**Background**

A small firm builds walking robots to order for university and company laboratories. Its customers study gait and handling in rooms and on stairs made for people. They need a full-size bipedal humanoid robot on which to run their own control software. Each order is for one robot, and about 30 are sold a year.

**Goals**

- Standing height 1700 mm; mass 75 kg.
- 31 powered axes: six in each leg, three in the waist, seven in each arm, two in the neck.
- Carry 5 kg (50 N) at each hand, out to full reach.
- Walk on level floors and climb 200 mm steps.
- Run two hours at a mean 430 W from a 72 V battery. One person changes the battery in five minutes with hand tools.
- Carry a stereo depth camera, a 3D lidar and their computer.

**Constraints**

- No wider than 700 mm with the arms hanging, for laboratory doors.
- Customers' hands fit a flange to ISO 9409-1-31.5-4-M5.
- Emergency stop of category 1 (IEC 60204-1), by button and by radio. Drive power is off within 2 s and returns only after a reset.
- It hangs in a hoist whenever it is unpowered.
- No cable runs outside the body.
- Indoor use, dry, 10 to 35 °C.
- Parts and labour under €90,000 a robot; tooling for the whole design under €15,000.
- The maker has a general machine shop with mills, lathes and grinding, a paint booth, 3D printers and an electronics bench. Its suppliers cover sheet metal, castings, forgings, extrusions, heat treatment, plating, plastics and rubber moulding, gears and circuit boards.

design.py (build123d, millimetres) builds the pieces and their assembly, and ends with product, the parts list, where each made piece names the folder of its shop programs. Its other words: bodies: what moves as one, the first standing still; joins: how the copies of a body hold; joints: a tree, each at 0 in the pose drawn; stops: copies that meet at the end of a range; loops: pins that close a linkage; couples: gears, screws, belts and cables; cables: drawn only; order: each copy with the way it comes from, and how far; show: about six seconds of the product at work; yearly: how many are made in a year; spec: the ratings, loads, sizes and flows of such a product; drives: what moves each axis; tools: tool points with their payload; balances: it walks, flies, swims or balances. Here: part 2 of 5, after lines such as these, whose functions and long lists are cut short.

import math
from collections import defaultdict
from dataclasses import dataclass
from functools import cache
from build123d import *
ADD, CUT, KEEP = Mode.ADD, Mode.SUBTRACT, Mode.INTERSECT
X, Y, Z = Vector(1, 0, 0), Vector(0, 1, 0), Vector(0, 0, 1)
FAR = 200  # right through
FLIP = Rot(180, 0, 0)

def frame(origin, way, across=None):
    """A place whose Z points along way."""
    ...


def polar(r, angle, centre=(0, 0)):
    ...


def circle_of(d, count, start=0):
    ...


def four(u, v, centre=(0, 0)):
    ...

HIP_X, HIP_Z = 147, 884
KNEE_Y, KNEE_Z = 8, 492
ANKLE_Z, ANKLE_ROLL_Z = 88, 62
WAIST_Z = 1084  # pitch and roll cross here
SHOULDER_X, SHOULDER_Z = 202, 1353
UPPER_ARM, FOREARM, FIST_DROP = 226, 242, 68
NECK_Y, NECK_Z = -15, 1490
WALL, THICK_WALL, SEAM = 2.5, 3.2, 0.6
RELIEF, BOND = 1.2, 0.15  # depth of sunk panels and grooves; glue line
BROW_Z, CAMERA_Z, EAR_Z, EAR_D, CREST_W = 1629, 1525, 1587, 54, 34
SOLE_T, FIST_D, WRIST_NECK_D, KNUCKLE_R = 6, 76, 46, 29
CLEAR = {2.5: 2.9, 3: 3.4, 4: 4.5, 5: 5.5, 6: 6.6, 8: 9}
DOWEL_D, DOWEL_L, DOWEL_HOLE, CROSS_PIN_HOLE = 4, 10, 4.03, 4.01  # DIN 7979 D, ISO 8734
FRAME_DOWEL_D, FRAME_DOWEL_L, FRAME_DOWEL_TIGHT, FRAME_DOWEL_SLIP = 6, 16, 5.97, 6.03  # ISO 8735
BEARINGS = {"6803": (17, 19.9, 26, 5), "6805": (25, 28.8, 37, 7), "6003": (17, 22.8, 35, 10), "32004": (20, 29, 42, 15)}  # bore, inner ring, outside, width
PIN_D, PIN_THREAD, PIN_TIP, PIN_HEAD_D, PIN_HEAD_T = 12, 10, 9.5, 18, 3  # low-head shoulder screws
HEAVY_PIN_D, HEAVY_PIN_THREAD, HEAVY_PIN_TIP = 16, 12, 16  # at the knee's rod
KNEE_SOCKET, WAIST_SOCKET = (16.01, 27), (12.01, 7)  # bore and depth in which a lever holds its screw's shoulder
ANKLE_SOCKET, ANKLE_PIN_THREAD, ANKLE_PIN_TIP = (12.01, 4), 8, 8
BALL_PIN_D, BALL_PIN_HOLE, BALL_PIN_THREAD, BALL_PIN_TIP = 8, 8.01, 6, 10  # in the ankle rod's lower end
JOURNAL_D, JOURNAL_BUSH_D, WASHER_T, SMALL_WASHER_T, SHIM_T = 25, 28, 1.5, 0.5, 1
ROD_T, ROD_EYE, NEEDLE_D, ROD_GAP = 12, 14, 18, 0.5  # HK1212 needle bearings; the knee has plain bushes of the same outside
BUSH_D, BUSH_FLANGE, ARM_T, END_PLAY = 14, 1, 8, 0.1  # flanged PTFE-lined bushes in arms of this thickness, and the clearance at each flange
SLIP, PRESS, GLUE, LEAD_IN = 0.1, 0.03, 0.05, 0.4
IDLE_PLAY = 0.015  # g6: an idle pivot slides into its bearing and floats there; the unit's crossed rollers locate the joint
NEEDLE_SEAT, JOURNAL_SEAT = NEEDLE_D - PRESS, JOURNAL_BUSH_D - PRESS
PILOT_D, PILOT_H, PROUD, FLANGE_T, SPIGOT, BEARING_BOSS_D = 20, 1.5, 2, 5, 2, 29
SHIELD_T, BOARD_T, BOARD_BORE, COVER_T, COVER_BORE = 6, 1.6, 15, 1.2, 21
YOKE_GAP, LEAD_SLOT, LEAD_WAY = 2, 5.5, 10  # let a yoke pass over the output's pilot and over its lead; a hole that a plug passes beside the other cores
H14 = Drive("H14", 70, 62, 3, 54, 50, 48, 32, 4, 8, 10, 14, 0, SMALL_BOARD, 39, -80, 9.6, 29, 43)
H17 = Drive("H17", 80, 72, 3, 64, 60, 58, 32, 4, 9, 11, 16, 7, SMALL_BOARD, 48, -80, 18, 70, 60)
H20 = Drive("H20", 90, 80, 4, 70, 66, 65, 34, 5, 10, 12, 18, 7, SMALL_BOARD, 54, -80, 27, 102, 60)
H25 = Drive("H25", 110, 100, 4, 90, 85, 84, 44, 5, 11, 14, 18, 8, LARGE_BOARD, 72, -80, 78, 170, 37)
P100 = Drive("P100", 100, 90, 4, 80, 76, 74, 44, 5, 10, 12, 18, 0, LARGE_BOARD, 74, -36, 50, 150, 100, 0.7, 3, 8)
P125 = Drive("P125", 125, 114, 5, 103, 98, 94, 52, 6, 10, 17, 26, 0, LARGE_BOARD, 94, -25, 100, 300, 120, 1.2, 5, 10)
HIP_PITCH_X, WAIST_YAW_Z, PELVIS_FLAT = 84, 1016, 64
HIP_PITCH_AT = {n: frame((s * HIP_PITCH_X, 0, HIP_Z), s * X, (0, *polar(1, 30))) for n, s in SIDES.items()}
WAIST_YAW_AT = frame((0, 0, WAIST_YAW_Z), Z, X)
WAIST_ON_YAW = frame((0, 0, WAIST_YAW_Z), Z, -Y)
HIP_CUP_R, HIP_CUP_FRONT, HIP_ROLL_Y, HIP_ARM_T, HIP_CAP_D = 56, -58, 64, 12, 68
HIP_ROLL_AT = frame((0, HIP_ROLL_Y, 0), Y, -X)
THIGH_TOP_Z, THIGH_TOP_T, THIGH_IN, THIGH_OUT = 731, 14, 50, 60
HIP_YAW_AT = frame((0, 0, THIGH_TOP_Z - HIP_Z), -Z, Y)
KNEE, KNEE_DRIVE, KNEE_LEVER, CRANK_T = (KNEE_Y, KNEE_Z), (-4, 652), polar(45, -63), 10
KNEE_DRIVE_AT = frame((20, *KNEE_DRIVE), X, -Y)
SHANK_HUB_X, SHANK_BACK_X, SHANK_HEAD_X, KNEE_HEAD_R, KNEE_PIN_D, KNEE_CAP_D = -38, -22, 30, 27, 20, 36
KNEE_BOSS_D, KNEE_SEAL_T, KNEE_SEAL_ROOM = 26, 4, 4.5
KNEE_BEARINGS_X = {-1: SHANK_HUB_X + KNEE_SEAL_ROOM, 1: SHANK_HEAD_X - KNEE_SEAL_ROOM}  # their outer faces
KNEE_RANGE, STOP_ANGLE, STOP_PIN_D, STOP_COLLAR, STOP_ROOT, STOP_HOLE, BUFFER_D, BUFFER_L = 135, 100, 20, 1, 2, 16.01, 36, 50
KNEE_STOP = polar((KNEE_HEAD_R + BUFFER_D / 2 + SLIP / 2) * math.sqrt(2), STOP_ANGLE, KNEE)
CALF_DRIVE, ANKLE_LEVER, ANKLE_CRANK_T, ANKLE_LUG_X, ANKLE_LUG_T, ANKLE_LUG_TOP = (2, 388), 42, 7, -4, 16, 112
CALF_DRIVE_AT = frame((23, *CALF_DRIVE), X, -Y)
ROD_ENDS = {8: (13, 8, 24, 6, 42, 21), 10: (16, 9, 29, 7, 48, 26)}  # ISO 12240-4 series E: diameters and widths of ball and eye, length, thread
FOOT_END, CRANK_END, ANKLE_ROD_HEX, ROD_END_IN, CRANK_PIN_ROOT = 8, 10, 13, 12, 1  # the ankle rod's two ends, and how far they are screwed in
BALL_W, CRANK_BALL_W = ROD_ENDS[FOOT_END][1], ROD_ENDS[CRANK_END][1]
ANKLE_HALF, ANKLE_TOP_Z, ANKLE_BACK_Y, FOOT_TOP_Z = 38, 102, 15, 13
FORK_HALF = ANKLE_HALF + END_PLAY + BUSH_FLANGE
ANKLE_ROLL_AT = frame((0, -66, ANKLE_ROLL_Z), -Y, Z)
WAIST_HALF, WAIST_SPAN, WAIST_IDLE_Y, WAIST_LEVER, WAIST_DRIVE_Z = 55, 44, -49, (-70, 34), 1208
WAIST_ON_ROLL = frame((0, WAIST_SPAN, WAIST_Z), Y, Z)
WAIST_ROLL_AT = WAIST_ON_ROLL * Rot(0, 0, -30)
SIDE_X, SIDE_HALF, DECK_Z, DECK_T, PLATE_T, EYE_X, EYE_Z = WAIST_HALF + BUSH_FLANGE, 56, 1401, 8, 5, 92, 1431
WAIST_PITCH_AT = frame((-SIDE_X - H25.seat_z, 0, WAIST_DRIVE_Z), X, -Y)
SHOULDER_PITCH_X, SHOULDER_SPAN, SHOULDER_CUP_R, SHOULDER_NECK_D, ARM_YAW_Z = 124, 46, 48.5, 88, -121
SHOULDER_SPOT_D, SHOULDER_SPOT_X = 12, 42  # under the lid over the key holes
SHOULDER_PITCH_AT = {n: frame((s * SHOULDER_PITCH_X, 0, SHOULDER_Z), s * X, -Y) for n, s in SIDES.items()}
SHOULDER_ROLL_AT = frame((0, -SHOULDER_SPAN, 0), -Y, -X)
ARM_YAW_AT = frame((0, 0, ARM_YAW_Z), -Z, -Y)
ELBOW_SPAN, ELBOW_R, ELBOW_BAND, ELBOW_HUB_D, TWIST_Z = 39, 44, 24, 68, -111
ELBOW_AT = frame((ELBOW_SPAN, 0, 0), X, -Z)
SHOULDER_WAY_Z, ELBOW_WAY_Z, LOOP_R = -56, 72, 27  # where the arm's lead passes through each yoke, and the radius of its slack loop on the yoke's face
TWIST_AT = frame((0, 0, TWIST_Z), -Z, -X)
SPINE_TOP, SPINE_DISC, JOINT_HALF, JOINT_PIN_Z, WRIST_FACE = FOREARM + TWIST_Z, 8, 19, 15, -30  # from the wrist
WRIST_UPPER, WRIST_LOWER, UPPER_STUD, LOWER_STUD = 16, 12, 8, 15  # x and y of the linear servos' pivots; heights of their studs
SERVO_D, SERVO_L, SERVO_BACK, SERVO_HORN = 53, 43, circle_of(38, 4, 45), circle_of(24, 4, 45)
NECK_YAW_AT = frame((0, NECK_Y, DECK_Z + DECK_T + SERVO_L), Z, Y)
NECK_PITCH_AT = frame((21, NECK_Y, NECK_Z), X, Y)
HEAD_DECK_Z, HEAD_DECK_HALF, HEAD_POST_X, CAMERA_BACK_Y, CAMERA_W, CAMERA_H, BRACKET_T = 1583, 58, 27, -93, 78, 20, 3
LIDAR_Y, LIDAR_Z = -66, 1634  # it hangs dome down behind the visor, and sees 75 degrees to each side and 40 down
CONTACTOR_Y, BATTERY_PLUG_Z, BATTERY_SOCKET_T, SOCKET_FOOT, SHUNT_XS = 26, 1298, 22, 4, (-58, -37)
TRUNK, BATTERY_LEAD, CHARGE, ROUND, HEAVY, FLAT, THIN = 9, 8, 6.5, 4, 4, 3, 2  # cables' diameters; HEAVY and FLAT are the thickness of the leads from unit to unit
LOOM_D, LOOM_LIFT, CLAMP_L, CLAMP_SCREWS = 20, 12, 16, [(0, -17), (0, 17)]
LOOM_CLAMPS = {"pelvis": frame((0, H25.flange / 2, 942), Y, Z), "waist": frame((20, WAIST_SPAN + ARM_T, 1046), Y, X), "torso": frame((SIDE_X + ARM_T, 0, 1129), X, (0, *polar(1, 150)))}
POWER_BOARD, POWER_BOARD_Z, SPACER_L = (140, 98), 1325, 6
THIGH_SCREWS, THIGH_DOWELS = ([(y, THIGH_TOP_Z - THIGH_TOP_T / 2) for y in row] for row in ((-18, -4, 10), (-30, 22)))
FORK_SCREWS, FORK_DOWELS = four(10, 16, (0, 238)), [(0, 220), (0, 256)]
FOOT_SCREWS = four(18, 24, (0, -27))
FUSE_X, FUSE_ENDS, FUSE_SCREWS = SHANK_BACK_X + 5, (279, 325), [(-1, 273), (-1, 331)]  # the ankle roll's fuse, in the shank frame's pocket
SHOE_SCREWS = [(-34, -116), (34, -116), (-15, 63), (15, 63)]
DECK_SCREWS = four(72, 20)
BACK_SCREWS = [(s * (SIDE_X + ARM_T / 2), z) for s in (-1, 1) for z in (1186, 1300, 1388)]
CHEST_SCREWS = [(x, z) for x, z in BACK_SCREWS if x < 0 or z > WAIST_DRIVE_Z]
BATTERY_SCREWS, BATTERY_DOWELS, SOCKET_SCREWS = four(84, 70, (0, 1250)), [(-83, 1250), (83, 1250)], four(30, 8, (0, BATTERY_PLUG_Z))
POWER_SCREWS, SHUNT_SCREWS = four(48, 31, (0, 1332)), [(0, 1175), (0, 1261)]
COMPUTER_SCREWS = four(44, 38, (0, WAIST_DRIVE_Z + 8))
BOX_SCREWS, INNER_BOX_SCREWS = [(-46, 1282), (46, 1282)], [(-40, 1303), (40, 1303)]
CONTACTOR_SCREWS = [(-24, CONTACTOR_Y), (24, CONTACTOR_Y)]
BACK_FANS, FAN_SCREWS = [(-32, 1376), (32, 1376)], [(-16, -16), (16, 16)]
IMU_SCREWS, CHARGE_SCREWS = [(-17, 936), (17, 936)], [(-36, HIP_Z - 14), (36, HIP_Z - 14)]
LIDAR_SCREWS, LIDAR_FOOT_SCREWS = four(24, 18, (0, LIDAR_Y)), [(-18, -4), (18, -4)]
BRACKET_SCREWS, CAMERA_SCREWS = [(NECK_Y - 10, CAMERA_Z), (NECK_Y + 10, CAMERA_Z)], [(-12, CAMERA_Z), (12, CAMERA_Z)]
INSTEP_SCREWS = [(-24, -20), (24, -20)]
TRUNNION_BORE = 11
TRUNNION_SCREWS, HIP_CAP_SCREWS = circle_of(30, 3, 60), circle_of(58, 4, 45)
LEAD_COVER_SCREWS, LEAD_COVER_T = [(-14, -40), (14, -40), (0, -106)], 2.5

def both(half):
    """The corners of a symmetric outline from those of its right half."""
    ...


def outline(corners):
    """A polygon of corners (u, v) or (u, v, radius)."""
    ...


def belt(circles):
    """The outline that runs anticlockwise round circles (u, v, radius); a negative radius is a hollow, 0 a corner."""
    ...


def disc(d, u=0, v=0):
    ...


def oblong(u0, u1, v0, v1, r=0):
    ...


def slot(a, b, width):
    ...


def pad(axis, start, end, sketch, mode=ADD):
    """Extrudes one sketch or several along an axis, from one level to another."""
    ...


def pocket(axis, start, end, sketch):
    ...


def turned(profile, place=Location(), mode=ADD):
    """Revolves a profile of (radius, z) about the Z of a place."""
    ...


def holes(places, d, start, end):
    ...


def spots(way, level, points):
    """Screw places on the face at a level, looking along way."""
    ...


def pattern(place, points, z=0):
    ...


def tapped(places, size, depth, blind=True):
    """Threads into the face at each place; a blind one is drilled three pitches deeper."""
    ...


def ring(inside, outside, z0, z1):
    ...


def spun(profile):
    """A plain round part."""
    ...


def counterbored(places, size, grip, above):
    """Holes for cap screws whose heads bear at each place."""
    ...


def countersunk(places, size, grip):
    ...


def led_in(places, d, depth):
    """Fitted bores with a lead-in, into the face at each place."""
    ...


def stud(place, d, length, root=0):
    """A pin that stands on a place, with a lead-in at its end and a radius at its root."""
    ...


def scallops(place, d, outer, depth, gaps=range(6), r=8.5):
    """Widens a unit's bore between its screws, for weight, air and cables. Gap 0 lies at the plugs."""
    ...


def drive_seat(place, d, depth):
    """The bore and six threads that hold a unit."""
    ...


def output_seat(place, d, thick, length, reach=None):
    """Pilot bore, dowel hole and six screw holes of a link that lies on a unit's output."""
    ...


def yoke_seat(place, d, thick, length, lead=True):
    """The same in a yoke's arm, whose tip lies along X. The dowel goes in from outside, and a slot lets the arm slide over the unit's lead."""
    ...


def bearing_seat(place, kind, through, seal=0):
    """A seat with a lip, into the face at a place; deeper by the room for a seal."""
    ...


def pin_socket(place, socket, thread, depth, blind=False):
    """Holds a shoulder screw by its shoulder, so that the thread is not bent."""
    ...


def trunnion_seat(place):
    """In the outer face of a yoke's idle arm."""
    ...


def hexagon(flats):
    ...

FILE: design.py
def make_set_screw(size, length):
    with BuildPart() as screw:
        turned([(0, -length), (0.38 * size, -length), (size / 2, 0.12 * size - length), (size / 2, 0), (0, 0)])
        pocket(Z, 0, -0.65 * size, hexagon(size / 2))
    return screw.part


def make_tapping_screw(size, length):
    return spun([(0, -length), (size / 2, 2.3 - length), (size / 2, 0), (2.75, 0), (2.75, 1.4), (1.8, 2.4), (0, 2.4)])


def make_dowel(d, length, thread):
    """A screw in its outer end draws it out."""
    return spun([(0, 0), (d / 2 - LEAD_IN, 0), (d / 2, 2 * LEAD_IN), (d / 2, length - 2 * LEAD_IN), (d / 2 - LEAD_IN, length), (thread / 2, length), (thread / 2, length - d), (0, length - d)])


def make_shoulder_screw(shoulder, d=PIN_D, thread=PIN_THREAD, tip=PIN_TIP):
    """z = 0 is the shoulder that seats on the work."""
    r, head = d / 2 - 0.02, d / PIN_D * PIN_HEAD_D / 2
    with BuildPart() as screw:
        turned([(0, -tip), (thread / 2, -tip), (thread / 2, 0), (r - 0.3, 0), (r, 0.6), (r, shoulder), (head, shoulder), (head, shoulder + PIN_HEAD_T), (0, shoulder + PIN_HEAD_T)])
        pocket(Z, shoulder + PIN_HEAD_T, shoulder - 2, hexagon(d / 2))
    return screw.part


def make_needle_bearing():
    return spun(ring(PIN_D, NEEDLE_D, 0, ROD_T))


def make_flanged_bush():
    r, bore, end = (BUSH_D + PRESS) / 2, PIN_D / 2, BUSH_FLANGE + ARM_T
    return spun([(bore, 0.3), (bore + 0.3, 0), (9.4, 0), (10, 0.6), (10, BUSH_FLANGE), (r, BUSH_FLANGE), (r, end - 0.6), (r - 0.3, end), (bore + 0.3, end), (bore, end - 0.3)])


def make_nut(size, flats, thick):
    with BuildPart() as nut:
        pad(Z, 0, thick, hexagon(flats))
        holes([Pos()], size, 0, thick)
    return nut.part


def make_rod_end(size):
    """The eye lies round X at the origin, the shank points along +Z."""
    ball, _, eye, width, length, _ = ROD_ENDS[size]
    with BuildPart() as end:
        pad(X, -width / 2, width / 2, disc(eye))
        turned([(0, eye / 2 - 3), (width / 2 - 0.2, eye / 2 - 3), (size / 2, eye / 2 + 4), (size / 2, length), (0, length)])
        Sphere(ball / 2 + 0.05, mode=CUT)
    return end.part


def make_rod_end_ball(size):
    d, width, *_ = ROD_ENDS[size]
    with BuildPart() as ball:
        Sphere(d / 2)
        pad(Z, -width / 2, width / 2, disc(2 * d), KEEP)
        holes([Pos()], size + 0.05, -width, width)
    return ball.part


def make_ball_spacer():
    """Its chamfer lies over the radius at the crank pin's root."""
    bore = (CRANK_END + SLIP) / 2
    return spun([(bore + CRANK_PIN_ROOT, 0), (7, 0), (7, WASHER_T), (bore, WASHER_T), (bore, CRANK_PIN_ROOT)])


# ================================================================ where the covers are screwed to the frames
def flanks(half, points):
    return spots(X, half, points) + spots(-X, -half, points)


PELVIS_SEAT_X = HIP_PITCH_X + P125.seat_z
SHANK_SEAT_X = CALF_DRIVE_AT.position.X + P100.seat_z
PELVIS_FIXINGS = spots(-Z, HIP_Z - PELVIS_FLAT, four(30, 12)) + flanks(PELVIS_SEAT_X, [(-14, 958), (14, 958)])
WAIST_FIXINGS = flanks(WAIST_HALF, [(y, WAIST_YAW_Z + 5.5) for y in (-20, 20)])
RIB_POINTS, BACK_FIXINGS = [(-31, 1128), (31, 1128)], spots(Y, SIDE_HALF + PLATE_T, [(-85, 1162), (85, 1162)])
CHEST_POINTS, BLADE_POINTS = [(-108, SHOULDER_Z), (108, SHOULDER_Z)], [(-88, SHOULDER_Z), (88, SHOULDER_Z)]
CHEST_FIXINGS = spots(-Y, -SIDE_HALF - PLATE_T, CHEST_POINTS) + spots(Y, 46, BLADE_POINTS)
TORSO_FIXINGS = flanks(SIDE_X + ARM_T, RIB_POINTS[:1]) + BACK_FIXINGS + CHEST_FIXINGS
HATCH_FIXINGS = spots(Y, SIDE_HALF + PLATE_T, four(85, 45, (0, 1250)))
THIGH_FIXINGS = flanks(THIGH_OUT, [(-22, 548), (22, 560), (-24, 710), (22, 710)])
SHANK_POINTS = [(-26, 440), (18.5, 320), (-22, 290)]
FORK_FIXINGS = flanks(FORK_HALF + ARM_T, [(-12, 132), (12, 132)])
SHANK_FIXINGS = spots(-X, SHANK_BACK_X, SHANK_POINTS) + spots(X, SHANK_SEAT_X, SHANK_POINTS[::2]) + FORK_FIXINGS
SHOULDER_FIXINGS = [p for s in (-1, 1) for p in spots(s * Y, s * 34, [(-34.6, -86), (34.6, -86)])]
ELBOW_FIXINGS = flanks(ELBOW_SPAN + ARM_T, [(-12, 44), (12, 44)])
FOREARM_FIXINGS = flanks(31, [(-17, -60), (17, -60)])
HEAD_FIXINGS = flanks(HEAD_DECK_HALF, [(NECK_Y + y, EAR_Z) for y in (-13, 13)])
EAR_FIXINGS = flanks(HEAD_DECK_HALF, [(NECK_Y, EAR_Z)])


# ================================================================ pelvis and legs
def make_pelvis_block():
    top, half, corner = WAIST_YAW_Z + H25.seat_z, H25.flange / 2, 27
    with BuildPart() as block:
        pad(X, -PELVIS_SEAT_X, PELVIS_SEAT_X, outline(both([(corner, HIP_Z - PELVIS_FLAT, 8), (PELVIS_FLAT, HIP_Z - corner, 8), (PELVIS_FLAT, HIP_Z + corner, 8), (half, HIP_Z + 38, 11), (half, top)])))
        pocket(Z, top, top - 18, oblong(-70, 70, -70, 70) - disc(H25.flange + 4))
        for place in HIP_PITCH_AT.values():
            drive_seat(place, P125, PELVIS_SEAT_X)
        scallops(HIP_PITCH_AT["left"], P125, 59, 2 * PELVIS_SEAT_X)
        drive_seat(WAIST_YAW_AT, H25, 50)
        pocket(Y, 0, -FAR, disc(38, 0, HIP_Z))  # the fan's way to the hip units
        pocket(Y, 30, FAR, oblong(-24, 24, HIP_Z + 10, HIP_Z + 53, 9))  # trunk cables; opens into the yaw unit's bore
        tapped(spots(-Y, -PELVIS_FLAT, [(x, HIP_Z + z) for x, z in FAN_SCREWS]) + spots(-Y, -half, IMU_SCREWS) + spots(Y, PELVIS_FLAT, CHARGE_SCREWS) + PELVIS_FIXINGS, 3, 8)
        tapped(pattern(LOOM_CLAMPS["pelvis"], CLAMP_SCREWS), 3, 8)
    return block.part


HIP_ON_PITCH = frame((HIP_PITCH_X - HIP_X, 0, 0), X, -Y)
SHOULDER_ON_PITCH = frame((SHOULDER_PITCH_X - SHOULDER_X, 0, 0), X, -Y)


def make_hip_housing():
    """A cup for the roll unit, with a pad that lies on the pitch unit."""
    back, face = HIP_ROLL_Y + P125.seat_z, HIP_ON_PITCH.position.X
    with BuildPart() as cup:
        pad(Y, HIP_CUP_FRONT, back, disc(2 * HIP_CUP_R))
        pad(Y, -35, back, belt([(0, 0, HIP_CUP_R), (face + 4, 31, 4), (face + 4, -31, 4)]))
        pad(Y, back - 15, back, belt([(0, 0, P125.flange / 2), (face + 4, 31, 4), (face + 4, -31, 4)]))
        drive_seat(HIP_ROLL_AT, P125, back - HIP_CUP_FRONT - 9)
        pocket(Y, HIP_CUP_FRONT + 9, HIP_CUP_FRONT + 4.5, disc(P125.body - 4) - disc(48))  # for weight
        pocket(Y, back, -24, slot((face + 11, 0), (-40, 0), 13))  # cable way past the unit
        output_seat(HIP_ON_PITCH, P125, 14, 12, reach=130)  # the key reaches the screws through the far wall
        bearing_seat(frame((0, HIP_CUP_FRONT, 0), -Y), "6805", 10)
        tapped([frame((HIP_CUP_R, 0, 0), X)], 3, 5, blind=False)  # for the lid over the key holes
    return cup.part


HIP_CAP_AT = frame((0, HIP_CUP_FRONT - YOKE_GAP - HIP_ARM_T, 0), -Y, Z)


@cache
def make_hip_yoke(side):
    front, back, base, floor = HIP_CAP_AT.position.Y, HIP_ROLL_Y + HIP_ARM_T, -116, -68
    with BuildPart() as yoke:
        pad(Z, base, 40, belt([(0, 0, 63), (30, back - 6, 6), (-30, back - 6, 6), (0, 0, 63), (-30, front + 6, 6), (30, front + 6, 6)]))
        pad(Y, -FAR, FAR, outline([(70, base), (70, floor), (35, floor), (35, 35, 35), (-39, 35, 33), (-27, -66, 50), (-70, -98), (-70, base)]), KEEP)  # scooped toward the pelvis
        pocket(X, -FAR, FAR, oblong(front + HIP_ARM_T, HIP_ROLL_Y, floor, 60, 6.5))
        pad(Z, base, HIP_YAW_AT.position.Z - P100.seat_z, disc(P100.flange))
        drive_seat(HIP_YAW_AT, P100, 30)
        pocket(Z, floor, -104, outline([(-80, -43), (42, -43, 11), (63, 0, 60), (42, 43, 11), (-80, 43)]))
        pocket(X, -FAR, -24, oblong(-53, 53, -104, 0, 9))  # clears the pelvis as the legs close
        pocket(Z, base, floor - 6, [oblong(-30, 30, front + 5, -52, 6.5), *(oblong(s * 15, s * 30, 50, back - 6, 6.5) for s in (-1, 1))])  # for weight
        holes([HIP_CAP_AT], 28.5 + SLIP / 2, 0, -HIP_ARM_T)
        tapped(pattern(HIP_CAP_AT, HIP_CAP_SCREWS), 3, 8)
        pocket(Y, back, back - 7, slot((0, 0), (0, -90), 11))  # cable way to the yaw unit
        pocket(Y, back, 41, slot((-5, -90), (5, -90), 13))
        tapped(spots(Y, back, LEAD_COVER_SCREWS), 3, 7)
        holes(spots(-Y, front, [(0, base + 8)]) + spots(X, 63, [(0, base + 6)]), 7, 0, -6)  # take the zeroing fixture's pins
        if side == "right":
            mirror(about=Plane.YZ, mode=Mode.REPLACE)
        yoke_seat(frame((0, HIP_ROLL_Y, 0), Y, Z), P125, HIP_ARM_T, 14)
    return yoke.part


def idle_journal(bearing):
    bore, *_, width = BEARINGS[bearing]
    return bore - IDLE_PLAY, width


def make_hip_cap():
    """The hip's front trunnion."""
    shoulder, r = -HIP_ARM_T - YOKE_GAP, HIP_CAP_D / 2
    bore, width = idle_journal("6805")
    with BuildPart() as cap:
        turned([(0, 4), (r - 1.5, 4), (r, 2.5), (r, 0), (14.25, 0), (14.25, shoulder), (bore / 2, shoulder), (bore / 2, shoulder - width + 0.5), (bore / 2 - 0.5, shoulder - width), (0, shoulder - width)])
        countersunk(pattern(Pos(), HIP_CAP_SCREWS, 4), 3, 4)
    return cap.part


def make_trunnion(bearing):
    """Hollow idle pivot of shoulder, elbow, waist and ankle."""
    shoulder = -ARM_T - YOKE_GAP
    bore, width = idle_journal(bearing)
    with BuildPart() as pivot:
        turned([(TRUNNION_BORE / 2, 0), (19.3, 0), (19.3, -3), (PILOT_D / 2, -3), (PILOT_D / 2, shoulder + 0.5), (PILOT_D / 2 - 0.3, shoulder), (bore / 2, shoulder),
                (bore / 2, shoulder - width + 0.5), (bore / 2 - 0.5, shoulder - width), (TRUNNION_BORE / 2, shoulder - width)])
        countersunk(pattern(Pos(), TRUNNION_SCREWS), 3, 3)
        if bearing == "6003":
            pocket(Z, 0, -3, oblong(17.4, 25, -12, 12))  # passes under the ankle's lever
    return pivot.part


def make_thigh_top():
    low = THIGH_TOP_Z - THIGH_TOP_T
    with BuildPart() as plate:
        pad(Z, low, THIGH_TOP_Z, oblong(-THIGH_IN, THIGH_IN, -38, 34, 3))
        output_seat(frame((0, 0, THIGH_TOP_Z), -Z, Y), P100, THIGH_TOP_T, 16)
        pocket(Z, low, low + 8, oblong(-4.5, 4.5, -50, 0))  # cable way
        tapped(flanks(THIGH_IN, THIGH_SCREWS), 6, 13.5)
        led_in(flanks(THIGH_IN, THIGH_DOWELS), FRAME_DOWEL_TIGHT, 10)
    return plate.part


def thigh_side(s):
    """What both sides of the thigh have: the knee boss, the stop's hole, the screws and dowels into the top plate, the covers' threads."""
    stud(frame((s * THIGH_IN, *KNEE), -s * X), KNEE_BOSS_D, THIGH_IN - s * KNEE_BEARINGS_X[s])
    led_in(spots(-s * X, s * THIGH_IN, [KNEE_STOP]), STOP_HOLE, THIGH_OUT - THIGH_IN)
    led_in(spots(s * X, s * THIGH_OUT, [KNEE]), KNEE_PIN_D, THIGH_OUT)
    led_in(spots(s * X, s * THIGH_OUT, THIGH_DOWELS), FRAME_DOWEL_SLIP, THIGH_OUT - THIGH_IN)
    counterbored(spots(s * X, s * (THIGH_IN + 4), THIGH_SCREWS), 6, 4, 6)
    tapped([p for p in THIGH_FIXINGS if s * p.position.X > 0], 3, THIGH_OUT - THIGH_IN)


def make_thigh_frame():
    seat, ledge, (y, z) = KNEE_DRIVE_AT.position.X + P125.seat_z, THIGH_TOP_Z - THIGH_TOP_T, KNEE_DRIVE
    with BuildPart() as side:
        pad(X, -THIGH_OUT, -THIGH_IN, belt([(*KNEE, 28), (y + 38, z - 32, 6), (y - 38, z - 32, 6)]))
        pad(X, -THIGH_OUT, -THIGH_IN, oblong(y - 33, y + 33, z + 36, THIGH_TOP_Z, 3))
        pad(X, -THIGH_IN, seat, belt([(y, z, 61.5), (y + 30, ledge - 6, 6), (y - 30, ledge - 6, 6), (y, z, 61.5), (y - 28, z - 72, 6), (y + 12, z - 70, 6)]))
        drive_seat(KNEE_DRIVE_AT, P125, 50)
        scallops(KNEE_DRIVE_AT, P125, 58.5, THIGH_IN + seat)
        thigh_side(-1)
    return side.part


def make_thigh_cheek():
    """Takes the knee rod's thrust from the crank's journal straight to the knee pin."""
    y, z = KNEE_DRIVE
    with BuildPart() as cheek:
        pad(X, THIGH_IN, THIGH_OUT, belt([(*KNEE, 28), (y + 24, z - 20, 20), (y + 30, THIGH_TOP_Z - 3, 3), (y - 30, THIGH_TOP_Z - 3, 3), (y - 24, z - 20, 20)]))
        pocket(X, THIGH_IN, THIGH_OUT, [disc(30, y, z + 46), belt([(-2, 587, 13), (-2, 602, 23)]), disc(18, 4, 528)])
        led_in(spots(X, THIGH_OUT, [KNEE_DRIVE]), JOURNAL_SEAT, THIGH_OUT - THIGH_IN)
        thigh_side(1)
    return cheek.part


def crank_web(d, reach, thick, eye, hollows=()):
    """Lies on a unit's output, with its eye out along X."""
    pad(Z, 0, thick, belt([(0, 0, d.out_circle / 2 + d.out_bolt + 2), *hollows, (reach, 0, eye)]))
    output_seat(Pos(), d, thick, 12 if d is P125 else 10)


KNEE_THROW, ROD_ROOM, JOURNAL_TOP = math.hypot(*KNEE_LEVER), ROD_T + 2 * ROD_GAP, THIGH_OUT - 0.5 - KNEE_DRIVE_AT.position.X


def make_knee_crank():
    """Pin and outboard journal are of one piece with the web."""
    with BuildPart() as arm:
        crank_web(P125, KNEE_THROW, CRANK_T, 11)
        stud(Pos(0, 0, PILOT_H + 1.5), JOURNAL_D - 0.04, JOURNAL_TOP - PILOT_H - 1.5)
        stud(Pos(KNEE_THROW, 0, CRANK_T), HEAVY_PIN_D - 0.04, ROD_ROOM, ROD_GAP)
        holes([Pos()], 11.5, 0, JOURNAL_TOP)
        tapped([Pos(KNEE_THROW, 0, CRANK_T + ROD_ROOM)], 6, 10)
    return arm.part


CRANK_PIN_L = WASHER_T + CRANK_BALL_W - 0.3


def make_ankle_crank():
    """The rod end's pin is of one piece with the web, and a little shorter than the spacer and ball that are clamped on it.
    Its root is solid and rounded."""
    with BuildPart() as arm:
        crank_web(P100, ANKLE_LEVER, ANKLE_CRANK_T, 9, [(32.2, -15.5, -6.5)])  # the hollow clears the rod end
        stud(Pos(ANKLE_LEVER, 0, ANKLE_CRANK_T), CRANK_END, CRANK_PIN_L, CRANK_PIN_ROOT)
        tapped([Pos(ANKLE_LEVER, 0, ANKLE_CRANK_T + CRANK_PIN_L)], 4, 5.5)
    return arm.part


WAIST_BOSS_T = 18


def make_waist_crank():
    reach = math.hypot(*WAIST_LEVER)
    with BuildPart() as arm:
        crank_web(H25, reach, CRANK_T, 11)
        pad(Z, CRANK_T, WAIST_BOSS_T, disc(20, reach))
        pin_socket(Pos(reach, 0, WAIST_BOSS_T), WAIST_SOCKET, PIN_THREAD, WAIST_BOSS_T)
    return arm.part


KNEE_ROD_L, WAIST_ROD_L = math.dist(KNEE, KNEE_DRIVE), WAIST_DRIVE_Z - WAIST_Z


def make_knee_rod():
    """Bowed round the knee's boss and the crank's journal, and hollow behind for the ankle's rod end as the robot kneels.
    Peak torque puts 7 kN on it at mid-range and 18 kN at the ends."""
    with BuildPart() as rod:
        pad(Z, 0, ROD_T, belt([(0, 0, ROD_EYE), (37, -49, -40), (KNEE_ROD_L, 0, ROD_EYE), (KNEE_ROD_L - 42, 30.5, -30), (42, 31.5, -30)]))
        led_in(spots(Z, ROD_T, [(0, 0), (KNEE_ROD_L, 0)]), NEEDLE_SEAT, ROD_T)
    return rod.part


def make_waist_rod():
    with BuildPart() as rod:
        pad(Z, 0, ROD_T, belt([(0, 0, ROD_EYE), (WAIST_ROD_L / 2, -108, -100), (WAIST_ROD_L, 0, ROD_EYE), (WAIST_ROD_L / 2, 108, -100)]))
        led_in(spots(Z, ROD_T, [(0, 0), (WAIST_ROD_L, 0)]), NEEDLE_SEAT, ROD_T)
    return rod.part


KNEE_PIN_HALF = THIGH_OUT - 0.5  # short of the cheeks, so that the caps' screws clamp bosses, cones and spacer
KNEE_SPACER_L = KNEE_BEARINGS_X[1] - KNEE_BEARINGS_X[-1] - 2 * BEARINGS["32004"][3]


def make_knee_spacer():
    """Carries the screws' force from cone to cone, past the rollers. Faced 0.02 under the gap measured on each knee; the rib centres it for the pin."""
    bore, r, half = (KNEE_PIN_D + 2 * SLIP) / 2, 13.5, KNEE_SPACER_L / 2
    end = [(bore, half - LEAD_IN), (bore + LEAD_IN, half), (r, half), (r, 2), (19.2, 2)]
    return spun([*end, *((radius, -z) for radius, z in reversed(end))])


def make_knee_pin():
    r, half = KNEE_PIN_D / 2 - 0.005, KNEE_PIN_HALF
    with BuildPart() as pin:
        turned([(0, -half), (r - 0.5, -half), (r, 1 - half), (r, half - 1), (r - 0.5, half), (0, half)])
        tapped([frame((0, 0, s * half), s * Z) for s in (-1, 1)], 8, 15)
    return pin.part


def make_knee_stop_pin():
    """Its shoulders keep it between the thigh's sides. The buffer is stretched over a collar and lies in the recess."""
    r, end, shoulder, recess = STOP_PIN_D / 2, (STOP_HOLE - PRESS) / 2, THIGH_IN - SLIP, BUFFER_L / 2 + STOP_ROOT
    half = [(r + STOP_COLLAR, shoulder - 4), (r - 0.8, shoulder), (end, shoulder, 0.3), (end, KNEE_PIN_HALF - 0.8), (end - 0.8, KNEE_PIN_HALF), (0, KNEE_PIN_HALF)]
    with BuildPart() as pin:
        turned([*half, *((radius, -z, *rest) for radius, z, *rest in reversed(half))])
        turned([(r, -recess, STOP_ROOT), (2 * r, -recess), (2 * r, recess), (r, recess, STOP_ROOT)], mode=CUT)
    return pin.part


def make_knee_seal():
    """Its back is z = 0; the lip is drawn free, and the thigh's boss spreads it."""
    lip, rim = KNEE_BOSS_D / 2 - 0.5, BEARINGS["32004"][2] / 2 + 0.15
    return spun([(lip + 1, 0), (rim, 0), (rim, 0.6 - KNEE_SEAL_T), (rim - 0.4, -KNEE_SEAL_T), (rim - 1.5, -KNEE_SEAL_T), (rim - 1.5, -1.4), (lip + 2, -1.4), (lip + 1, -3.4), (lip, -3.4), (lip, -2.2)])


def make_knee_cap():
    with BuildPart() as cap:
        turned([(0, 0), (KNEE_CAP_D / 2, 0), (KNEE_CAP_D / 2, 4), (KNEE_CAP_D / 2 - 1.5, 5.5), (0, 5.5)])
        countersunk([Pos(0, 0, 5.5)], 8, 6)
    return cap.part


KNEE_LEVER_PIN = (KNEE_Y + KNEE_LEVER[0], KNEE_Z + KNEE_LEVER[1])


def stop_flat(angle, side, r=9):
    """The circle that ends a flat of the shank's head, on which the buffer lands when it stands at an angle from the knee."""
    return *polar(54, angle + side * 45, polar(KNEE_HEAD_R - r, angle - side * 45, KNEE)), r

def make_shank_frame():
    head, bent = [(*KNEE, KNEE_HEAD_R), stop_flat(STOP_ANGLE, 1), (-42, KNEE_Z, -20)], STOP_ANGLE - KNEE_RANGE
    with BuildPart() as shank:
        pad(X, SHANK_BACK_X, SHANK_SEAT_X, belt([*head, (*CALF_DRIVE, 51), (-15, 217, 5), (15, 217, 5), (*CALF_DRIVE, 51), stop_flat(bent, -1, 0)]))
        pad(X, SHANK_SEAT_X, SHANK_HEAD_X, belt([*head, (-6, 454, 10), stop_flat(bent, -1)]))
        pad(X, SHANK_HUB_X, SHANK_BACK_X, disc(2 * KNEE_HEAD_R - 2, *KNEE))
        drive_seat(CALF_DRIVE_AT, P100, 20)
        pocket(X, SHANK_SEAT_X, FUSE_X, belt([(0, 280, 14), (-5, 320, 20)]))
        tapped(spots(X, FUSE_X, FUSE_SCREWS), 3, FUSE_X - SHANK_BACK_X, blind=False)
        for place in (frame((SHANK_HEAD_X, *KNEE), X), frame((SHANK_HUB_X, *KNEE), -X)):
            bearing_seat(place, "32004", SHANK_HEAD_X - SHANK_HUB_X, KNEE_SEAL_ROOM)
        pin_socket(frame((SHANK_HEAD_X, *KNEE_LEVER_PIN), X), KNEE_SOCKET, HEAVY_PIN_THREAD, SHANK_HEAD_X - SHANK_BACK_X)
        tapped(spots(X, SHANK_SEAT_X, FORK_SCREWS), 6, 16, blind=False)
        led_in(spots(X, SHANK_SEAT_X, FORK_DOWELS), FRAME_DOWEL_TIGHT, 16)
        tapped(spots(X, SHANK_SEAT_X, SHANK_POINTS), 3, 16, blind=False)
    return shank.part


def make_ankle_fork():
    a, b, tongue = FORK_HALF, FORK_HALF + ARM_T, SHANK_SEAT_X
    with BuildPart() as fork:
        pad(Y, -20, 20, outline([(b, 60), (b, 152, 30), (35, 211, 8), (tongue + 14, 211, 5.5), (tongue + 14, 264), (tongue, 264), (tongue, 207.5, 4.2), (-35, 207.5, 8), (-b, 152, 30), (-b, 60),
                                 (-a, 60), (-a, 150, 30), (-30, 195, 8), (30, 195, 8), (a, 150, 30), (a, 60)]))
        pad(X, -FAR, FAR, slot((0, ANKLE_Z), (0, 300), 40), KEEP)
        pocket(X, -FAR, FAR, disc(BUSH_D, 0, ANKLE_Z))
        counterbored(spots(X, tongue + 7, FORK_SCREWS), 6, 7, 12)
        led_in(spots(X, tongue + 14, FORK_DOWELS), FRAME_DOWEL_SLIP, 14)
        tapped(FORK_FIXINGS, 3, ARM_T, blind=False)
    return fork.part


def make_ankle_block():
    """Holds the roll unit, hangs on the pitch trunnions, and has the rod's lever behind."""
    seat = ANKLE_ROLL_AT.position.Y - H17.seat_z
    with BuildPart() as block:
        pad(Y, seat, ANKLE_BACK_Y, outline(both([(ANKLE_HALF, ANKLE_ROLL_Z - ANKLE_HALF, ANKLE_HALF), (ANKLE_HALF, ANKLE_TOP_Z, 3)])))
        pad(Y, seat, seat + 13, disc(H17.flange, 0, ANKLE_ROLL_Z))
        pocket(Y, seat, seat + 13, oblong(-50, 50, ANKLE_ROLL_Z, 110) - disc(H17.flange, 0, ANKLE_ROLL_Z))
        pad(X, ANKLE_LUG_X - ANKLE_LUG_T, ANKLE_LUG_X, outline([(-14, ANKLE_TOP_Z), (ANKLE_BACK_Y - 1, ANKLE_TOP_Z - 1), (ANKLE_BACK_Y - 1, ANKLE_Z - 8), (ANKLE_BACK_Y, ANKLE_Z - 8), (ANKLE_BACK_Y, ANKLE_Z + 0.5, 4.2),
                                                       (30, ANKLE_Z + 0.5, 9), (39, ANKLE_Z - 8, 8), (ANKLE_LEVER + 10, ANKLE_Z - 8, 9), (ANKLE_LEVER + 10, ANKLE_TOP_Z - 2, 12),
                                                       (26, ANKLE_LUG_TOP, 20), (6, ANKLE_LUG_TOP, 20), (-10, ANKLE_TOP_Z, 12)]))
        drive_seat(ANKLE_ROLL_AT, H17, ANKLE_BACK_Y - 11 - seat)
        bearing_seat(frame((0, ANKLE_BACK_Y, ANKLE_ROLL_Z), Y), "6003", 13)
        for place in flanks(ANKLE_HALF, [(0, ANKLE_Z)]):
            pin_socket(place, ANKLE_SOCKET, ANKLE_PIN_THREAD, 14, blind=True)
        holes(spots(X, ANKLE_LUG_X, [(ANKLE_LEVER, ANKLE_Z)]), BALL_PIN_HOLE, 0, -ANKLE_LUG_T)
        tapped(spots(Z, ANKLE_TOP_Z, INSTEP_SCREWS), 3, 8)
        holes(spots(Z, ANKLE_TOP_Z, [(3, -2.5)]), 12.5, 0, -12)  # cable way
    return block.part


def yoke_arms(base_z, floor_z, axis_z, driven, idle, half):
    """A U across Y: a wide arm on the unit's output and a narrow one for the trunnion; driven and idle are their inner faces."""
    way = math.copysign(ARM_T, driven - idle)
    pad(Y, driven + way, idle - way, oblong(-24, 24, base_z, floor_z))
    pad(Y, driven, driven + way, belt([(0, axis_z, half), (-24, floor_z, 0), (-24, base_z, 0), (24, base_z, 0), (24, floor_z, 0)]))
    pad(Y, idle, idle - way, outline(both([(24, base_z), (24, axis_z + 23, 23)])))


ANKLE_TRUNNION_AT = frame((0, ANKLE_BACK_Y + YOKE_GAP + ARM_T, ANKLE_ROLL_Z), Y, Z)
WAIST_TRUNNION_AT = frame((0, WAIST_IDLE_Y - ARM_T, WAIST_Z), -Y, -Z)
SHOULDER_TRUNNION_AT = frame((0, SHOULDER_SPAN + ARM_T, 0), Y, -Z)
ELBOW_TRUNNION_AT = frame((-ELBOW_SPAN - ARM_T, 0, 0), -X, Z)


def make_ankle_yoke():
    with BuildPart() as yoke:
        yoke_arms(FOOT_TOP_Z, FOOT_TOP_Z + 8, ANKLE_ROLL_Z, ANKLE_ROLL_AT.position.Y, ANKLE_BACK_Y + YOKE_GAP, 35)
        yoke_seat(ANKLE_ROLL_AT, H17, ARM_T, 10, lead=False)
        face = ANKLE_ROLL_AT.position.Y - ARM_T
        pocket(Y, face, face + RELIEF, slot((0, ANKLE_ROLL_Z), (0, ANKLE_ROLL_Z + 40), 3.2))  # the zero mark
        trunnion_seat(ANKLE_TRUNNION_AT)
        tapped(spots(-Z, FOOT_TOP_Z, FOOT_SCREWS), 6, 8, blind=False)
    return yoke.part


def make_foot_plate():
    with BuildPart() as plate:
        pad(Z, SOLE_T, FOOT_TOP_Z, outline(both([(34, -152, 28), (53, -98, 60), (42, 20, 80), (23, 69, 6)])))
        pocket(Z, FOOT_TOP_Z, SOLE_T + 3, [oblong(-26, 26, -143, -116, 9), *(oblong(s * 10, s * 41, -107, -82, 9) for s in (-1, 1)), oblong(-20, 20, 36, 56, 9)])
        countersunk(spots(-Z, SOLE_T, FOOT_SCREWS), 6, 8)
        counterbored(spots(-Z, SOLE_T + 4, SHOE_SCREWS), 3, 3, 4)
    return plate.part


ANKLE_BALLS = (Vector(ANKLE_LUG_X + SHIM_T + BALL_W / 2, ANKLE_LEVER, ANKLE_Z), Vector(CALF_DRIVE_AT.position.X + ANKLE_CRANK_T + WASHER_T + CRANK_BALL_W / 2, CALF_DRIVE[0] + ANKLE_LEVER, CALF_DRIVE[1]))
ANKLE_ROD_L = round((ANKLE_BALLS[1] - ANKLE_BALLS[0]).length) - ROD_ENDS[FOOT_END][4] - ROD_ENDS[CRANK_END][4] + 2 * ROD_END_IN
ANKLE_ROD_THREAD = 17


def make_ankle_rod():
    """Hexagon bar, tapped for a rod end at each end."""
    with BuildPart() as rod:
        pad(Z, 0, ANKLE_ROD_L, hexagon(ANKLE_ROD_HEX))
        tapped([FLIP], FOOT_END, ANKLE_ROD_THREAD)
        tapped([Pos(0, 0, ANKLE_ROD_L)], CRANK_END, ANKLE_ROD_THREAD)
    return rod.part


# ================================================================ waist and torso
def make_waist_yoke():
    back, way = WAIST_SPAN + ARM_T, WAIST_YAW_Z + 5.5
    with BuildPart() as yoke:
        yoke_arms(WAIST_YAW_Z, WAIST_YAW_Z + 11, WAIST_Z, WAIST_SPAN, WAIST_IDLE_Y, 30)
        pad(Z, WAIST_YAW_Z, WAIST_YAW_Z + 11, outline(both([(WAIST_HALF, WAIST_IDLE_Y - ARM_T, 22), (WAIST_HALF, 27, 6), (30, back)])))
        pad(Y, WAIST_SPAN, back, oblong(-30, 30, WAIST_YAW_Z, WAIST_Z))
        output_seat(WAIST_ON_YAW, H25, 11, 12)
        yoke_seat(WAIST_ON_ROLL, H25, ARM_T, 10)
        pocket(Y, back, 6, slot((-1.5, way), (1.5, way), 8.2))  # the yaw unit's lead, and a plug beside it
        pocket(Y, back, back - FLAT - 0.5, slot((0, way), (0, WAIST_Z), LEAD_SLOT))  # it passes under the loom
        tapped(pattern(LOOM_CLAMPS["waist"], CLAMP_SCREWS), 3, ARM_T, blind=False)
        trunnion_seat(WAIST_TRUNNION_AT)
        tapped(WAIST_FIXINGS, 3, 8)
    return yoke.part


WAIST_CRANK_X = WAIST_PITCH_AT.position.X + WAIST_BOSS_T
WAIST_LEVER_PIN = (WAIST_LEVER[0], WAIST_Z + WAIST_LEVER[1])


def make_waist_block():
    """Holds the roll unit, carries the torso on two trunnions, and has the pitch rod's lever in front."""
    front, seat, (y, z) = WAIST_IDLE_Y + YOKE_GAP, WAIST_SPAN + H25.seat_z, WAIST_LEVER_PIN
    with BuildPart() as block:
        pad(Y, front, seat, oblong(END_PLAY - WAIST_HALF, WAIST_HALF - END_PLAY, WAIST_Z - WAIST_HALF, WAIST_Z + WAIST_HALF, 48))
        pad(X, WAIST_CRANK_X - 19, WAIST_CRANK_X, outline([(front, z - 9), (y - 11, z - 9, 9), (y - 11, z + 14, 13), (front, z + 14)]))
        pocket(Y, front, front + 5, oblong(25, FAR, WAIST_Z - FAR, WAIST_Z + FAR))  # room for the boring head beside the lever
        drive_seat(WAIST_ROLL_AT, H25, seat - front - 11)
        scallops(WAIST_ROLL_AT, H25, 51, seat - front - 11, (0, 1, 3, 4))
        bearing_seat(frame((0, front, WAIST_Z), -Y), "6003", 13)  # 2.4 kN at the pitch unit's peak, 3.25 kN static rating
        tapped(flanks(WAIST_HALF - END_PLAY, [(0, WAIST_Z)]), PIN_THREAD, 12, blind=False)
        pocket(Z, WAIST_Z + WAIST_HALF, WAIST_Z + 30, slot((-14, -28), (-24, -28), 13))  # cable way
        pin_socket(frame((WAIST_CRANK_X, *WAIST_LEVER_PIN), X), WAIST_SOCKET, PIN_THREAD, 19)
    return block.part


def make_torso_side():
    out, seat = SIDE_X + ARM_T, SHOULDER_PITCH_X + H20.seat_z
    with BuildPart() as side:
        pad(X, SIDE_X, out, belt([(0, WAIST_Z, 20), (SIDE_HALF - 30, 1178, 30), (SIDE_HALF - 3, DECK_Z - 3, 3), (3 - SIDE_HALF, DECK_Z - 3, 3), (30 - SIDE_HALF, 1178, 30)]))
        pad(X, out, seat, outline(both([(46, SHOULDER_Z - 46, 38), (46, DECK_Z, 18)])))
        drive_seat(SHOULDER_PITCH_AT["left"], H20, seat - SIDE_X)
        drive_seat(Rot(0, 0, 180) * WAIST_PITCH_AT, H25, ARM_T)
        pocket(X, SIDE_X, out, [disc(BUSH_D, 0, WAIST_Z), oblong(-32, 32, 1270, 1298, 9)])
        holes(spots(X, out, COMPUTER_SCREWS), CLEAR[4], 0, -ARM_T)
        tapped(spots(X, out, BOX_SCREWS + INNER_BOX_SCREWS), 4, ARM_T, blind=False)
        tapped(spots(Z, DECK_Z, [p for p in DECK_SCREWS if p[0] > 0]), 6, 11)
        tapped([p for s in (-1, 1) for p in spots(s * Y, s * SIDE_HALF, BACK_SCREWS[3:])], 4, 6)
        tapped(spots(X, out, RIB_POINTS) + pattern(LOOM_CLAMPS["torso"], CLAMP_SCREWS) + [p for s in (-1, 1) for p in spots(s * Y, s * 46, BLADE_POINTS[1:])], 3, 8)
    return side.part


def make_shoulder_deck():
    top = DECK_Z + DECK_T
    with BuildPart() as deck:
        pad(Z, DECK_Z, top, outline(both([(66, -46, 10), (EYE_X + 11, -14, 10), (EYE_X + 11, 14, 10), (66, 50, 10)])))
        pad(Z, top, EYE_Z, [disc(20, s * EYE_X) for s in (-1, 1)])
        tapped(spots(Z, EYE_Z, [(-EYE_X, 0), (EYE_X, 0)]), 8, 16)  # DIN 580 M8
        holes(spots(Z, top, DECK_SCREWS), CLEAR[6], 0, -DECK_T)
        holes(pattern(NECK_YAW_AT, SERVO_BACK, -SERVO_L), CLEAR[3], 0, -DECK_T)
        tapped(spots(-Z, DECK_Z, CONTACTOR_SCREWS), 4, DECK_T, blind=False)
        pocket(Z, DECK_Z, top, [slot((s * 43, -24), (s * 43, 16), 20) for s in (-1, 1)])
    return deck.part


def battery_plug(grow=0):
    return oblong(-20 - grow, 20 + grow, BATTERY_PLUG_Z - 10 - grow, BATTERY_PLUG_Z + 10 + grow, 3 + grow)


def make_back_plate():
    face = SIDE_HALF + PLATE_T
    with BuildPart() as plate:
        pad(Y, SIDE_HALF, face, outline(both([(91, 1155, 6), (91, 1328, 6), (69, 1345, 6), (67, 1400, 6)])))
        pocket(Y, SIDE_HALF, face, [*(disc(36, *p) for p in BACK_FANS), slot((0, 1370), (0, 1381), 18), oblong(-46, 46, 1190, 1274, 10), oblong(-46, 46, 1322, 1346, 10), battery_plug(1)])
        holes(spots(Y, face, BATTERY_DOWELS), FRAME_DOWEL_TIGHT, 0, -PLATE_T)
        countersunk(spots(Y, face, BACK_SCREWS), 4, PLATE_T)
        tapped(spots(Y, face, BATTERY_SCREWS), 5, PLATE_T, blind=False)
        tapped(spots(Y, face, [(x + u, z + v) for x, z in BACK_FANS for u, v in FAN_SCREWS] + SOCKET_SCREWS) + BACK_FIXINGS + HATCH_FIXINGS, 3, PLATE_T, blind=False)
    return plate.part


def make_chest_plate():
    """Its tail carries and cools the shunt regulators, and its ears take the breastplate's screws."""
    face, tip = -SIDE_HALF - PLATE_T, CHEST_POINTS[1][0] + 4
    ear = [(68, SHOULDER_Z - 10, 7), (tip, SHOULDER_Z - 4.5, 4), (tip, SHOULDER_Z + 4.5, 4), (68, SHOULDER_Z + 10, 7)]
    with BuildPart() as plate:
        pad(Y, -SIDE_HALF, face, outline([(-68, 1169, 6), (-27, 1169, 6), (-27, 1293, 3), (68, 1293, 6), *both([*ear, (68, 1396, 6)])]))
        pocket(Y, -SIDE_HALF, face, oblong(-40, 40, 1314, 1388, 5))
        countersunk(spots(-Y, face, CHEST_SCREWS), 4, PLATE_T)
        tapped(spots(-Y, face, POWER_SCREWS + CHEST_POINTS + [(x, z) for x in SHUNT_XS for _, z in SHUNT_SCREWS]), 3, PLATE_T, blind=False)
    return plate.part


def make_power_board():
    """Fuses and plugs of the limbs, and the hub of their buses."""
    with BuildPart() as board:
        pad(Z, 0, BOARD_T, oblong(-POWER_BOARD[0] / 2, POWER_BOARD[0] / 2, -POWER_BOARD[1] / 2, POWER_BOARD[1] / 2))
        holes(pattern(Pos(0, -POWER_BOARD_Z), POWER_SCREWS), 3.2, 0, BOARD_T)
    return board.part


# ================================================================ arms
def make_shoulder_housing():
    """A cup for the roll unit, on a hollow neck that lies on the pitch unit."""
    half, face, neck = SHOULDER_SPAN - YOKE_GAP, SHOULDER_ON_PITCH.position.X, SHOULDER_NECK_D / 2
    with BuildPart() as cup:
        pad(Y, -half, half, belt([(0, 0, SHOULDER_CUP_R), (-47, neck, 0), (-47, -neck, 0)]))
        pad(X, -47, face, disc(SHOULDER_NECK_D - 1))
        pocket(X, face, face + 28, disc(SHOULDER_NECK_D - 6) - disc(48))  # for weight
        holes([SHOULDER_ROLL_AT], H20.flange + 0.5, 0, H20.seat_z)
        drive_seat(SHOULDER_ROLL_AT, H20, SHOULDER_SPAN + half + H20.seat_z - 6)
        scallops(SHOULDER_ROLL_AT, H20, 45, SHOULDER_SPAN + half + H20.seat_z - 6, (0, 1, 2, 4, 5))
        output_seat(SHOULDER_ON_PITCH, H20, 46, 30, reach=130)  # the key reaches the screws through the far wall
        holes(pattern(SHOULDER_ON_PITCH, H20.outputs[1::3], SHOULDER_SPOT_X - face), SHOULDER_SPOT_D, 0, 10)  # spot faces start the drill on the slope
        bearing_seat(frame((0, half, 0), Y), "6803", 8)
        tapped([frame((SHOULDER_CUP_R, 0, 0), X)], 3, 6)  # for the lid over the key holes
    return cup.part


def make_shoulder_yoke():
    out, base, floor = SHOULDER_SPAN + ARM_T, ARM_YAW_Z - H17.seat_z, -62
    with BuildPart() as yoke:
        pad(Y, -out, out, outline(both([(29, base), (29, 29, 29)])))
        pad(Z, base, floor, oblong(-40, 40, -34, 34, 1.5))
        pocket(X, -FAR, FAR, oblong(-SHOULDER_SPAN, SHOULDER_SPAN, floor, 60, 8.5))
        pocket(Z, base, floor - 6, [slot((-17, s * 43), (17, s * 43), 13) for s in (-1, 1)])  # for weight
        pad(Y, -out, -out - 1, disc(56))  # the lead's loop slides over the sunk screws
        yoke_seat(frame((0, -SHOULDER_SPAN, 0), -Y, Z), H20, ARM_T + 1, 10)
        trunnion_seat(SHOULDER_TRUNNION_AT)
        drive_seat(ARM_YAW_AT, H17, 44)
        led_in(spots(-Y, -out, [(0, SHOULDER_WAY_Z)]), LEAD_WAY, 17)
        tapped(SHOULDER_FIXINGS, 3, 7)
    return yoke.part


ELBOW_ON_YAW = frame((0, 0, UPPER_ARM + ARM_YAW_Z), -Z, X)
ELBOW_SCOOP = 40  # the floor between the arms rises to the front by this angle, where the bent forearm lies


def make_elbow_yoke():
    out, top, floor = ELBOW_SPAN + ARM_T, ELBOW_ON_YAW.position.Z, ELBOW_R + 6
    with BuildPart() as yoke:
        pad(X, -out, out, outline(both([(23, -23, 23), (23, 80)])))
        pad(Z, floor, top, disc(ELBOW_HUB_D))
        pad(Z, floor, 80, belt([c for s in (-1, 1) for c in ((0, 0, ELBOW_HUB_D / 2), (s * 30, -s * 34, -11), (s * 32, -s * 23, 0), (s * 32, s * 23, 0), (s * 30, s * 34, -11))]))
        pocket(Y, -FAR, FAR, oblong(-ELBOW_SPAN, ELBOW_SPAN, -60, floor, 6.5))
        extrude(Rot(-ELBOW_SCOOP, 0, 0) * (Plane.XZ * oblong(-ELBOW_SPAN, ELBOW_SPAN, -60, ELBOW_R + 4, 8.5)), amount=FAR, both=True, mode=CUT)
        pocket(Z, floor, top - 12, disc(44))
        pocket(Y, -FAR, 3 - ELBOW_HUB_D / 2, oblong(-8, 8, top - 19, top - 9, 3.2))  # the small window in the hub
        output_seat(ELBOW_ON_YAW, H17, 12, 16, reach=13)
        yoke_seat(ELBOW_AT, H17, ARM_T, 10)
        trunnion_seat(ELBOW_TRUNNION_AT)
        led_in(spots(X, out, [(0, ELBOW_WAY_Z)]), LEAD_WAY, 40)  # from the yaw unit's tube
        tapped(ELBOW_FIXINGS, 3, ARM_T + 3, blind=False)
    return yoke.part


def make_elbow_housing():
    """The elbow's barrel, and the neck that holds the twist unit."""
    half, heel, seat = ELBOW_SPAN - YOKE_GAP, -ELBOW_R - 2, TWIST_Z - H14.seat_z
    front, flank = Vector(22, 47), Vector(40, 25)
    recess, normal = front + (flank - front) * 0.45, Z.cross(flank - front)
    with BuildPart() as barrel:
        pad(X, -half, half, belt([(0, 0, ELBOW_R), (-41.5, heel, 0), (41.5, heel, 0)]))
        pocket(Z, heel, -20, [outline([(a * front.X, b * front.Y), (a * flank.X, b * flank.Y), (a * flank.X, b * front.Y)]) for a, b in four(1, 1)])  # the forearm's facets run up to the barrel
        pad(X, -ELBOW_BAND / 2, ELBOW_BAND / 2, belt([(0, 0, ELBOW_R + SEAM), (-41.5 - SEAM, heel, 0), (41.5 + SEAM, heel, 0)]))  # the band round the barrel
        pad(Z, heel, seat, oblong(-31, 31, -35, 35, 12))
        holes([frame((s * recess.X, -recess.Y, -35), (s * normal.X, -normal.Y, 0)) for s in (-1, 1)], 5, 1, -4)  # the recesses where the facets end, square to them
        holes([ELBOW_AT], H17.flange + 0.5, 0, H17.seat_z)
        drive_seat(ELBOW_AT, H17, ELBOW_SPAN + half + H17.seat_z - 6)
        bearing_seat(frame((-half, 0, 0), -X), "6803", 8)
        drive_seat(TWIST_AT, H14, 43)
        scallops(ELBOW_AT, H17, 40, ELBOW_SPAN + half + H17.seat_z - 6)
        pocket(X, -half, -24, slot((0, -22), (0, -53), 13))  # cable way
        tapped(FOREARM_FIXINGS, 3, 6.5)
    return barrel.part


SPINE_ON_TWIST = frame((0, 0, SPINE_TOP), -Z, -Y)
UPPER_STUDS, LOWER_STUDS = [(s * WRIST_UPPER, WRIST_UPPER) for s in (-1, 1)], [(s * WRIST_LOWER, WRIST_LOWER) for s in (-1, 1)]
HAND_SCREWS = circle_of(31.5, 4)  # ISO 9409-1-31.5-4-M5 without its dowel hole


def make_wrist_spine():
    under = SPINE_TOP - SPINE_DISC
    with BuildPart() as spine:
        turned([(0, JOINT_HALF - 8), (4.6, JOINT_HALF - 8), (4.99, JOINT_HALF - 7.6), (4.99, JOINT_HALF), (6, JOINT_HALF), (6, under, 3), (28, under), (28, SPINE_TOP), (0, SPINE_TOP)])
        led_in([Pos(0, 0, SPINE_TOP)], PILOT_D + SLIP / 2, 5)
        holes(pattern(SPINE_ON_TWIST, H14.outputs), CLEAR[4], 0, SPINE_DISC)
        led_in([SPINE_ON_TWIST * Pos(*H14.dowel) * FLIP], DOWEL_HOLE, SPINE_DISC)
        tapped(spots(Z, SPINE_TOP, UPPER_STUDS), 4, SPINE_DISC, blind=False)
        pocket(Z, SPINE_TOP, SPINE_TOP - 5, oblong(-3.5, 3.5, 0, 40))  # cable way
        pocket(X, -5, 5, disc(CROSS_PIN_HOLE, 0, JOINT_PIN_Z))
    return spine.part


def make_wrist_knuckle():
    """A half ball that fills the cuff, with the hand's flange below."""
    waist = -math.sqrt(KNUCKLE_R ** 2 - (WRIST_NECK_D / 2) ** 2)
    with BuildPart() as knuckle:
        Sphere(KNUCKLE_R)
        pad(Z, waist, 0, disc(3 * KNUCKLE_R), KEEP)
        pad(Z, waist, WRIST_FACE, disc(WRIST_NECK_D))
        turned([(0, 0), (KNUCKLE_R - 2, 0), (KNUCKLE_R - 7, -LOWER_STUD), (0, -LOWER_STUD)], mode=CUT)
        pocket(Z, -LOWER_STUD, -JOINT_HALF, oblong(-7 - SLIP / 4, 7 + SLIP / 4, -8.5, 8.5, 3.2))  # for the flats of the joint's hub
        holes([Pos()], PILOT_D + SLIP / 2, WRIST_FACE, WRIST_FACE + 7)
        holes([Pos()], CLEAR[8], 0, WRIST_FACE)
        tapped(spots(-Z, WRIST_FACE, HAND_SCREWS), 5, 9)
        counterbored(spots(-Z, -LOWER_STUD - 6, LOWER_STUDS), 3, 6, 12)
    return knuckle.part


FIST_CORE_D, FIST_CORE_END = 44, -78


def make_fist_core():
    r = FIST_CORE_D / 2
    with BuildPart() as core:
        turned([(0, WRIST_FACE + 2), (PILOT_D / 2 - 0.5, WRIST_FACE + 2), (PILOT_D / 2, WRIST_FACE + 1.5), (PILOT_D / 2, WRIST_FACE), (WRIST_NECK_D / 2, WRIST_FACE), (WRIST_NECK_D / 2, WRIST_FACE - 2),
                (r, WRIST_FACE - 4), (r, FIST_CORE_END + 1), (r - 0.5, FIST_CORE_END), (r - 1.5, FIST_CORE_END), (r - 1.5, WRIST_FACE - 5), (0, WRIST_FACE - 5)])
        holes(spots(Z, WRIST_FACE, HAND_SCREWS), CLEAR[5], 0, -5)
    return core.part


def make_fist():
    with BuildPart() as ball:
        with Locations((0, 0, -FIST_DROP)):
            Sphere(FIST_D / 2)
        holes([Pos()], FIST_CORE_D - 2, 0, FIST_CORE_END)  # stretched over the core
        holes([Pos()], FIST_CORE_D - 10, 0, FIST_CORE_END - 12)
    return ball.part


# ================================================================ neck and head
def make_neck_yoke():
    base, face = NECK_YAW_AT.position.Z, NECK_PITCH_AT.position.X - SERVO_L
    with BuildPart() as yoke:
        pad(Z, base, base + 7, outline([(face - 6, NECK_Y - 18), (18, NECK_Y - 18, 17), (18, NECK_Y + 18, 17), (face - 6, NECK_Y + 18)]))
        pad(X, face - 6, face, outline([(NECK_Y - 18, base), (NECK_Y + 18, base), (NECK_Y + 18, NECK_Z + 20, 6), (NECK_Y - 18, NECK_Z + 20, 6)]))
        counterbored(pattern(NECK_YAW_AT, SERVO_HORN, 3), 3, 3, 4)
        counterbored(pattern(NECK_PITCH_AT * Rot(180, 0, 0), SERVO_BACK, SERVO_L + 3), 3, 3, 3)
    return yoke.part


def make_head_frame():
    face, top = NECK_PITCH_AT.position.X, HEAD_DECK_Z + DECK_T
    with BuildPart() as head:
        pad(X, face, HEAD_POST_X, outline([(NECK_Y - 17, NECK_Z - 17, 17), (NECK_Y + 17, NECK_Z - 17, 17), (NECK_Y + 17, top), (NECK_Y - 17, top)]))
        pad(Z, HEAD_DECK_Z, top, outline(both([(HEAD_DECK_HALF, NECK_Y - 22, 4), (HEAD_DECK_HALF, NECK_Y + 24, 4)])))
        counterbored(pattern(NECK_PITCH_AT, SERVO_HORN, 3), 3, 3, 3)
        pocket(X, face, HEAD_POST_X, slot((NECK_Y, CAMERA_Z + 20), (NECK_Y, HEAD_DECK_Z - 20), 18))
        tapped(spots(Z, top, LIDAR_FOOT_SCREWS) + spots(X, HEAD_POST_X, BRACKET_SCREWS), 3, DECK_T, blind=False)
        tapped(HEAD_FIXINGS + EAR_FIXINGS, 3, 8)
    return head.part


BRACKET_END_X, BRACKET_BACK_Y, LIDAR_BRACKET_HALF, LIDAR_RISER_Y, LIDAR_BRACKET_FRONT = -20, 2, 30, -30, LIDAR_Y - 24


def make_camera_bracket():
    """Reaches forward from the head's post, below the lidar's view."""
    x, y, t = HEAD_POST_X, CAMERA_BACK_Y, BRACKET_T
    with BuildPart() as bracket:
        pad(Z, CAMERA_Z - CAMERA_H / 2, CAMERA_Z + CAMERA_H / 2, outline([(x, BRACKET_BACK_Y), (x + t, BRACKET_BACK_Y), (x + t, y, 2 * t), (BRACKET_END_X, y), (BRACKET_END_X, y + t), (x, y + t, t)]))
        holes(spots(X, x + t, BRACKET_SCREWS) + spots(-Y, y, CAMERA_SCREWS), CLEAR[3], 0, -t)
    return bracket.part
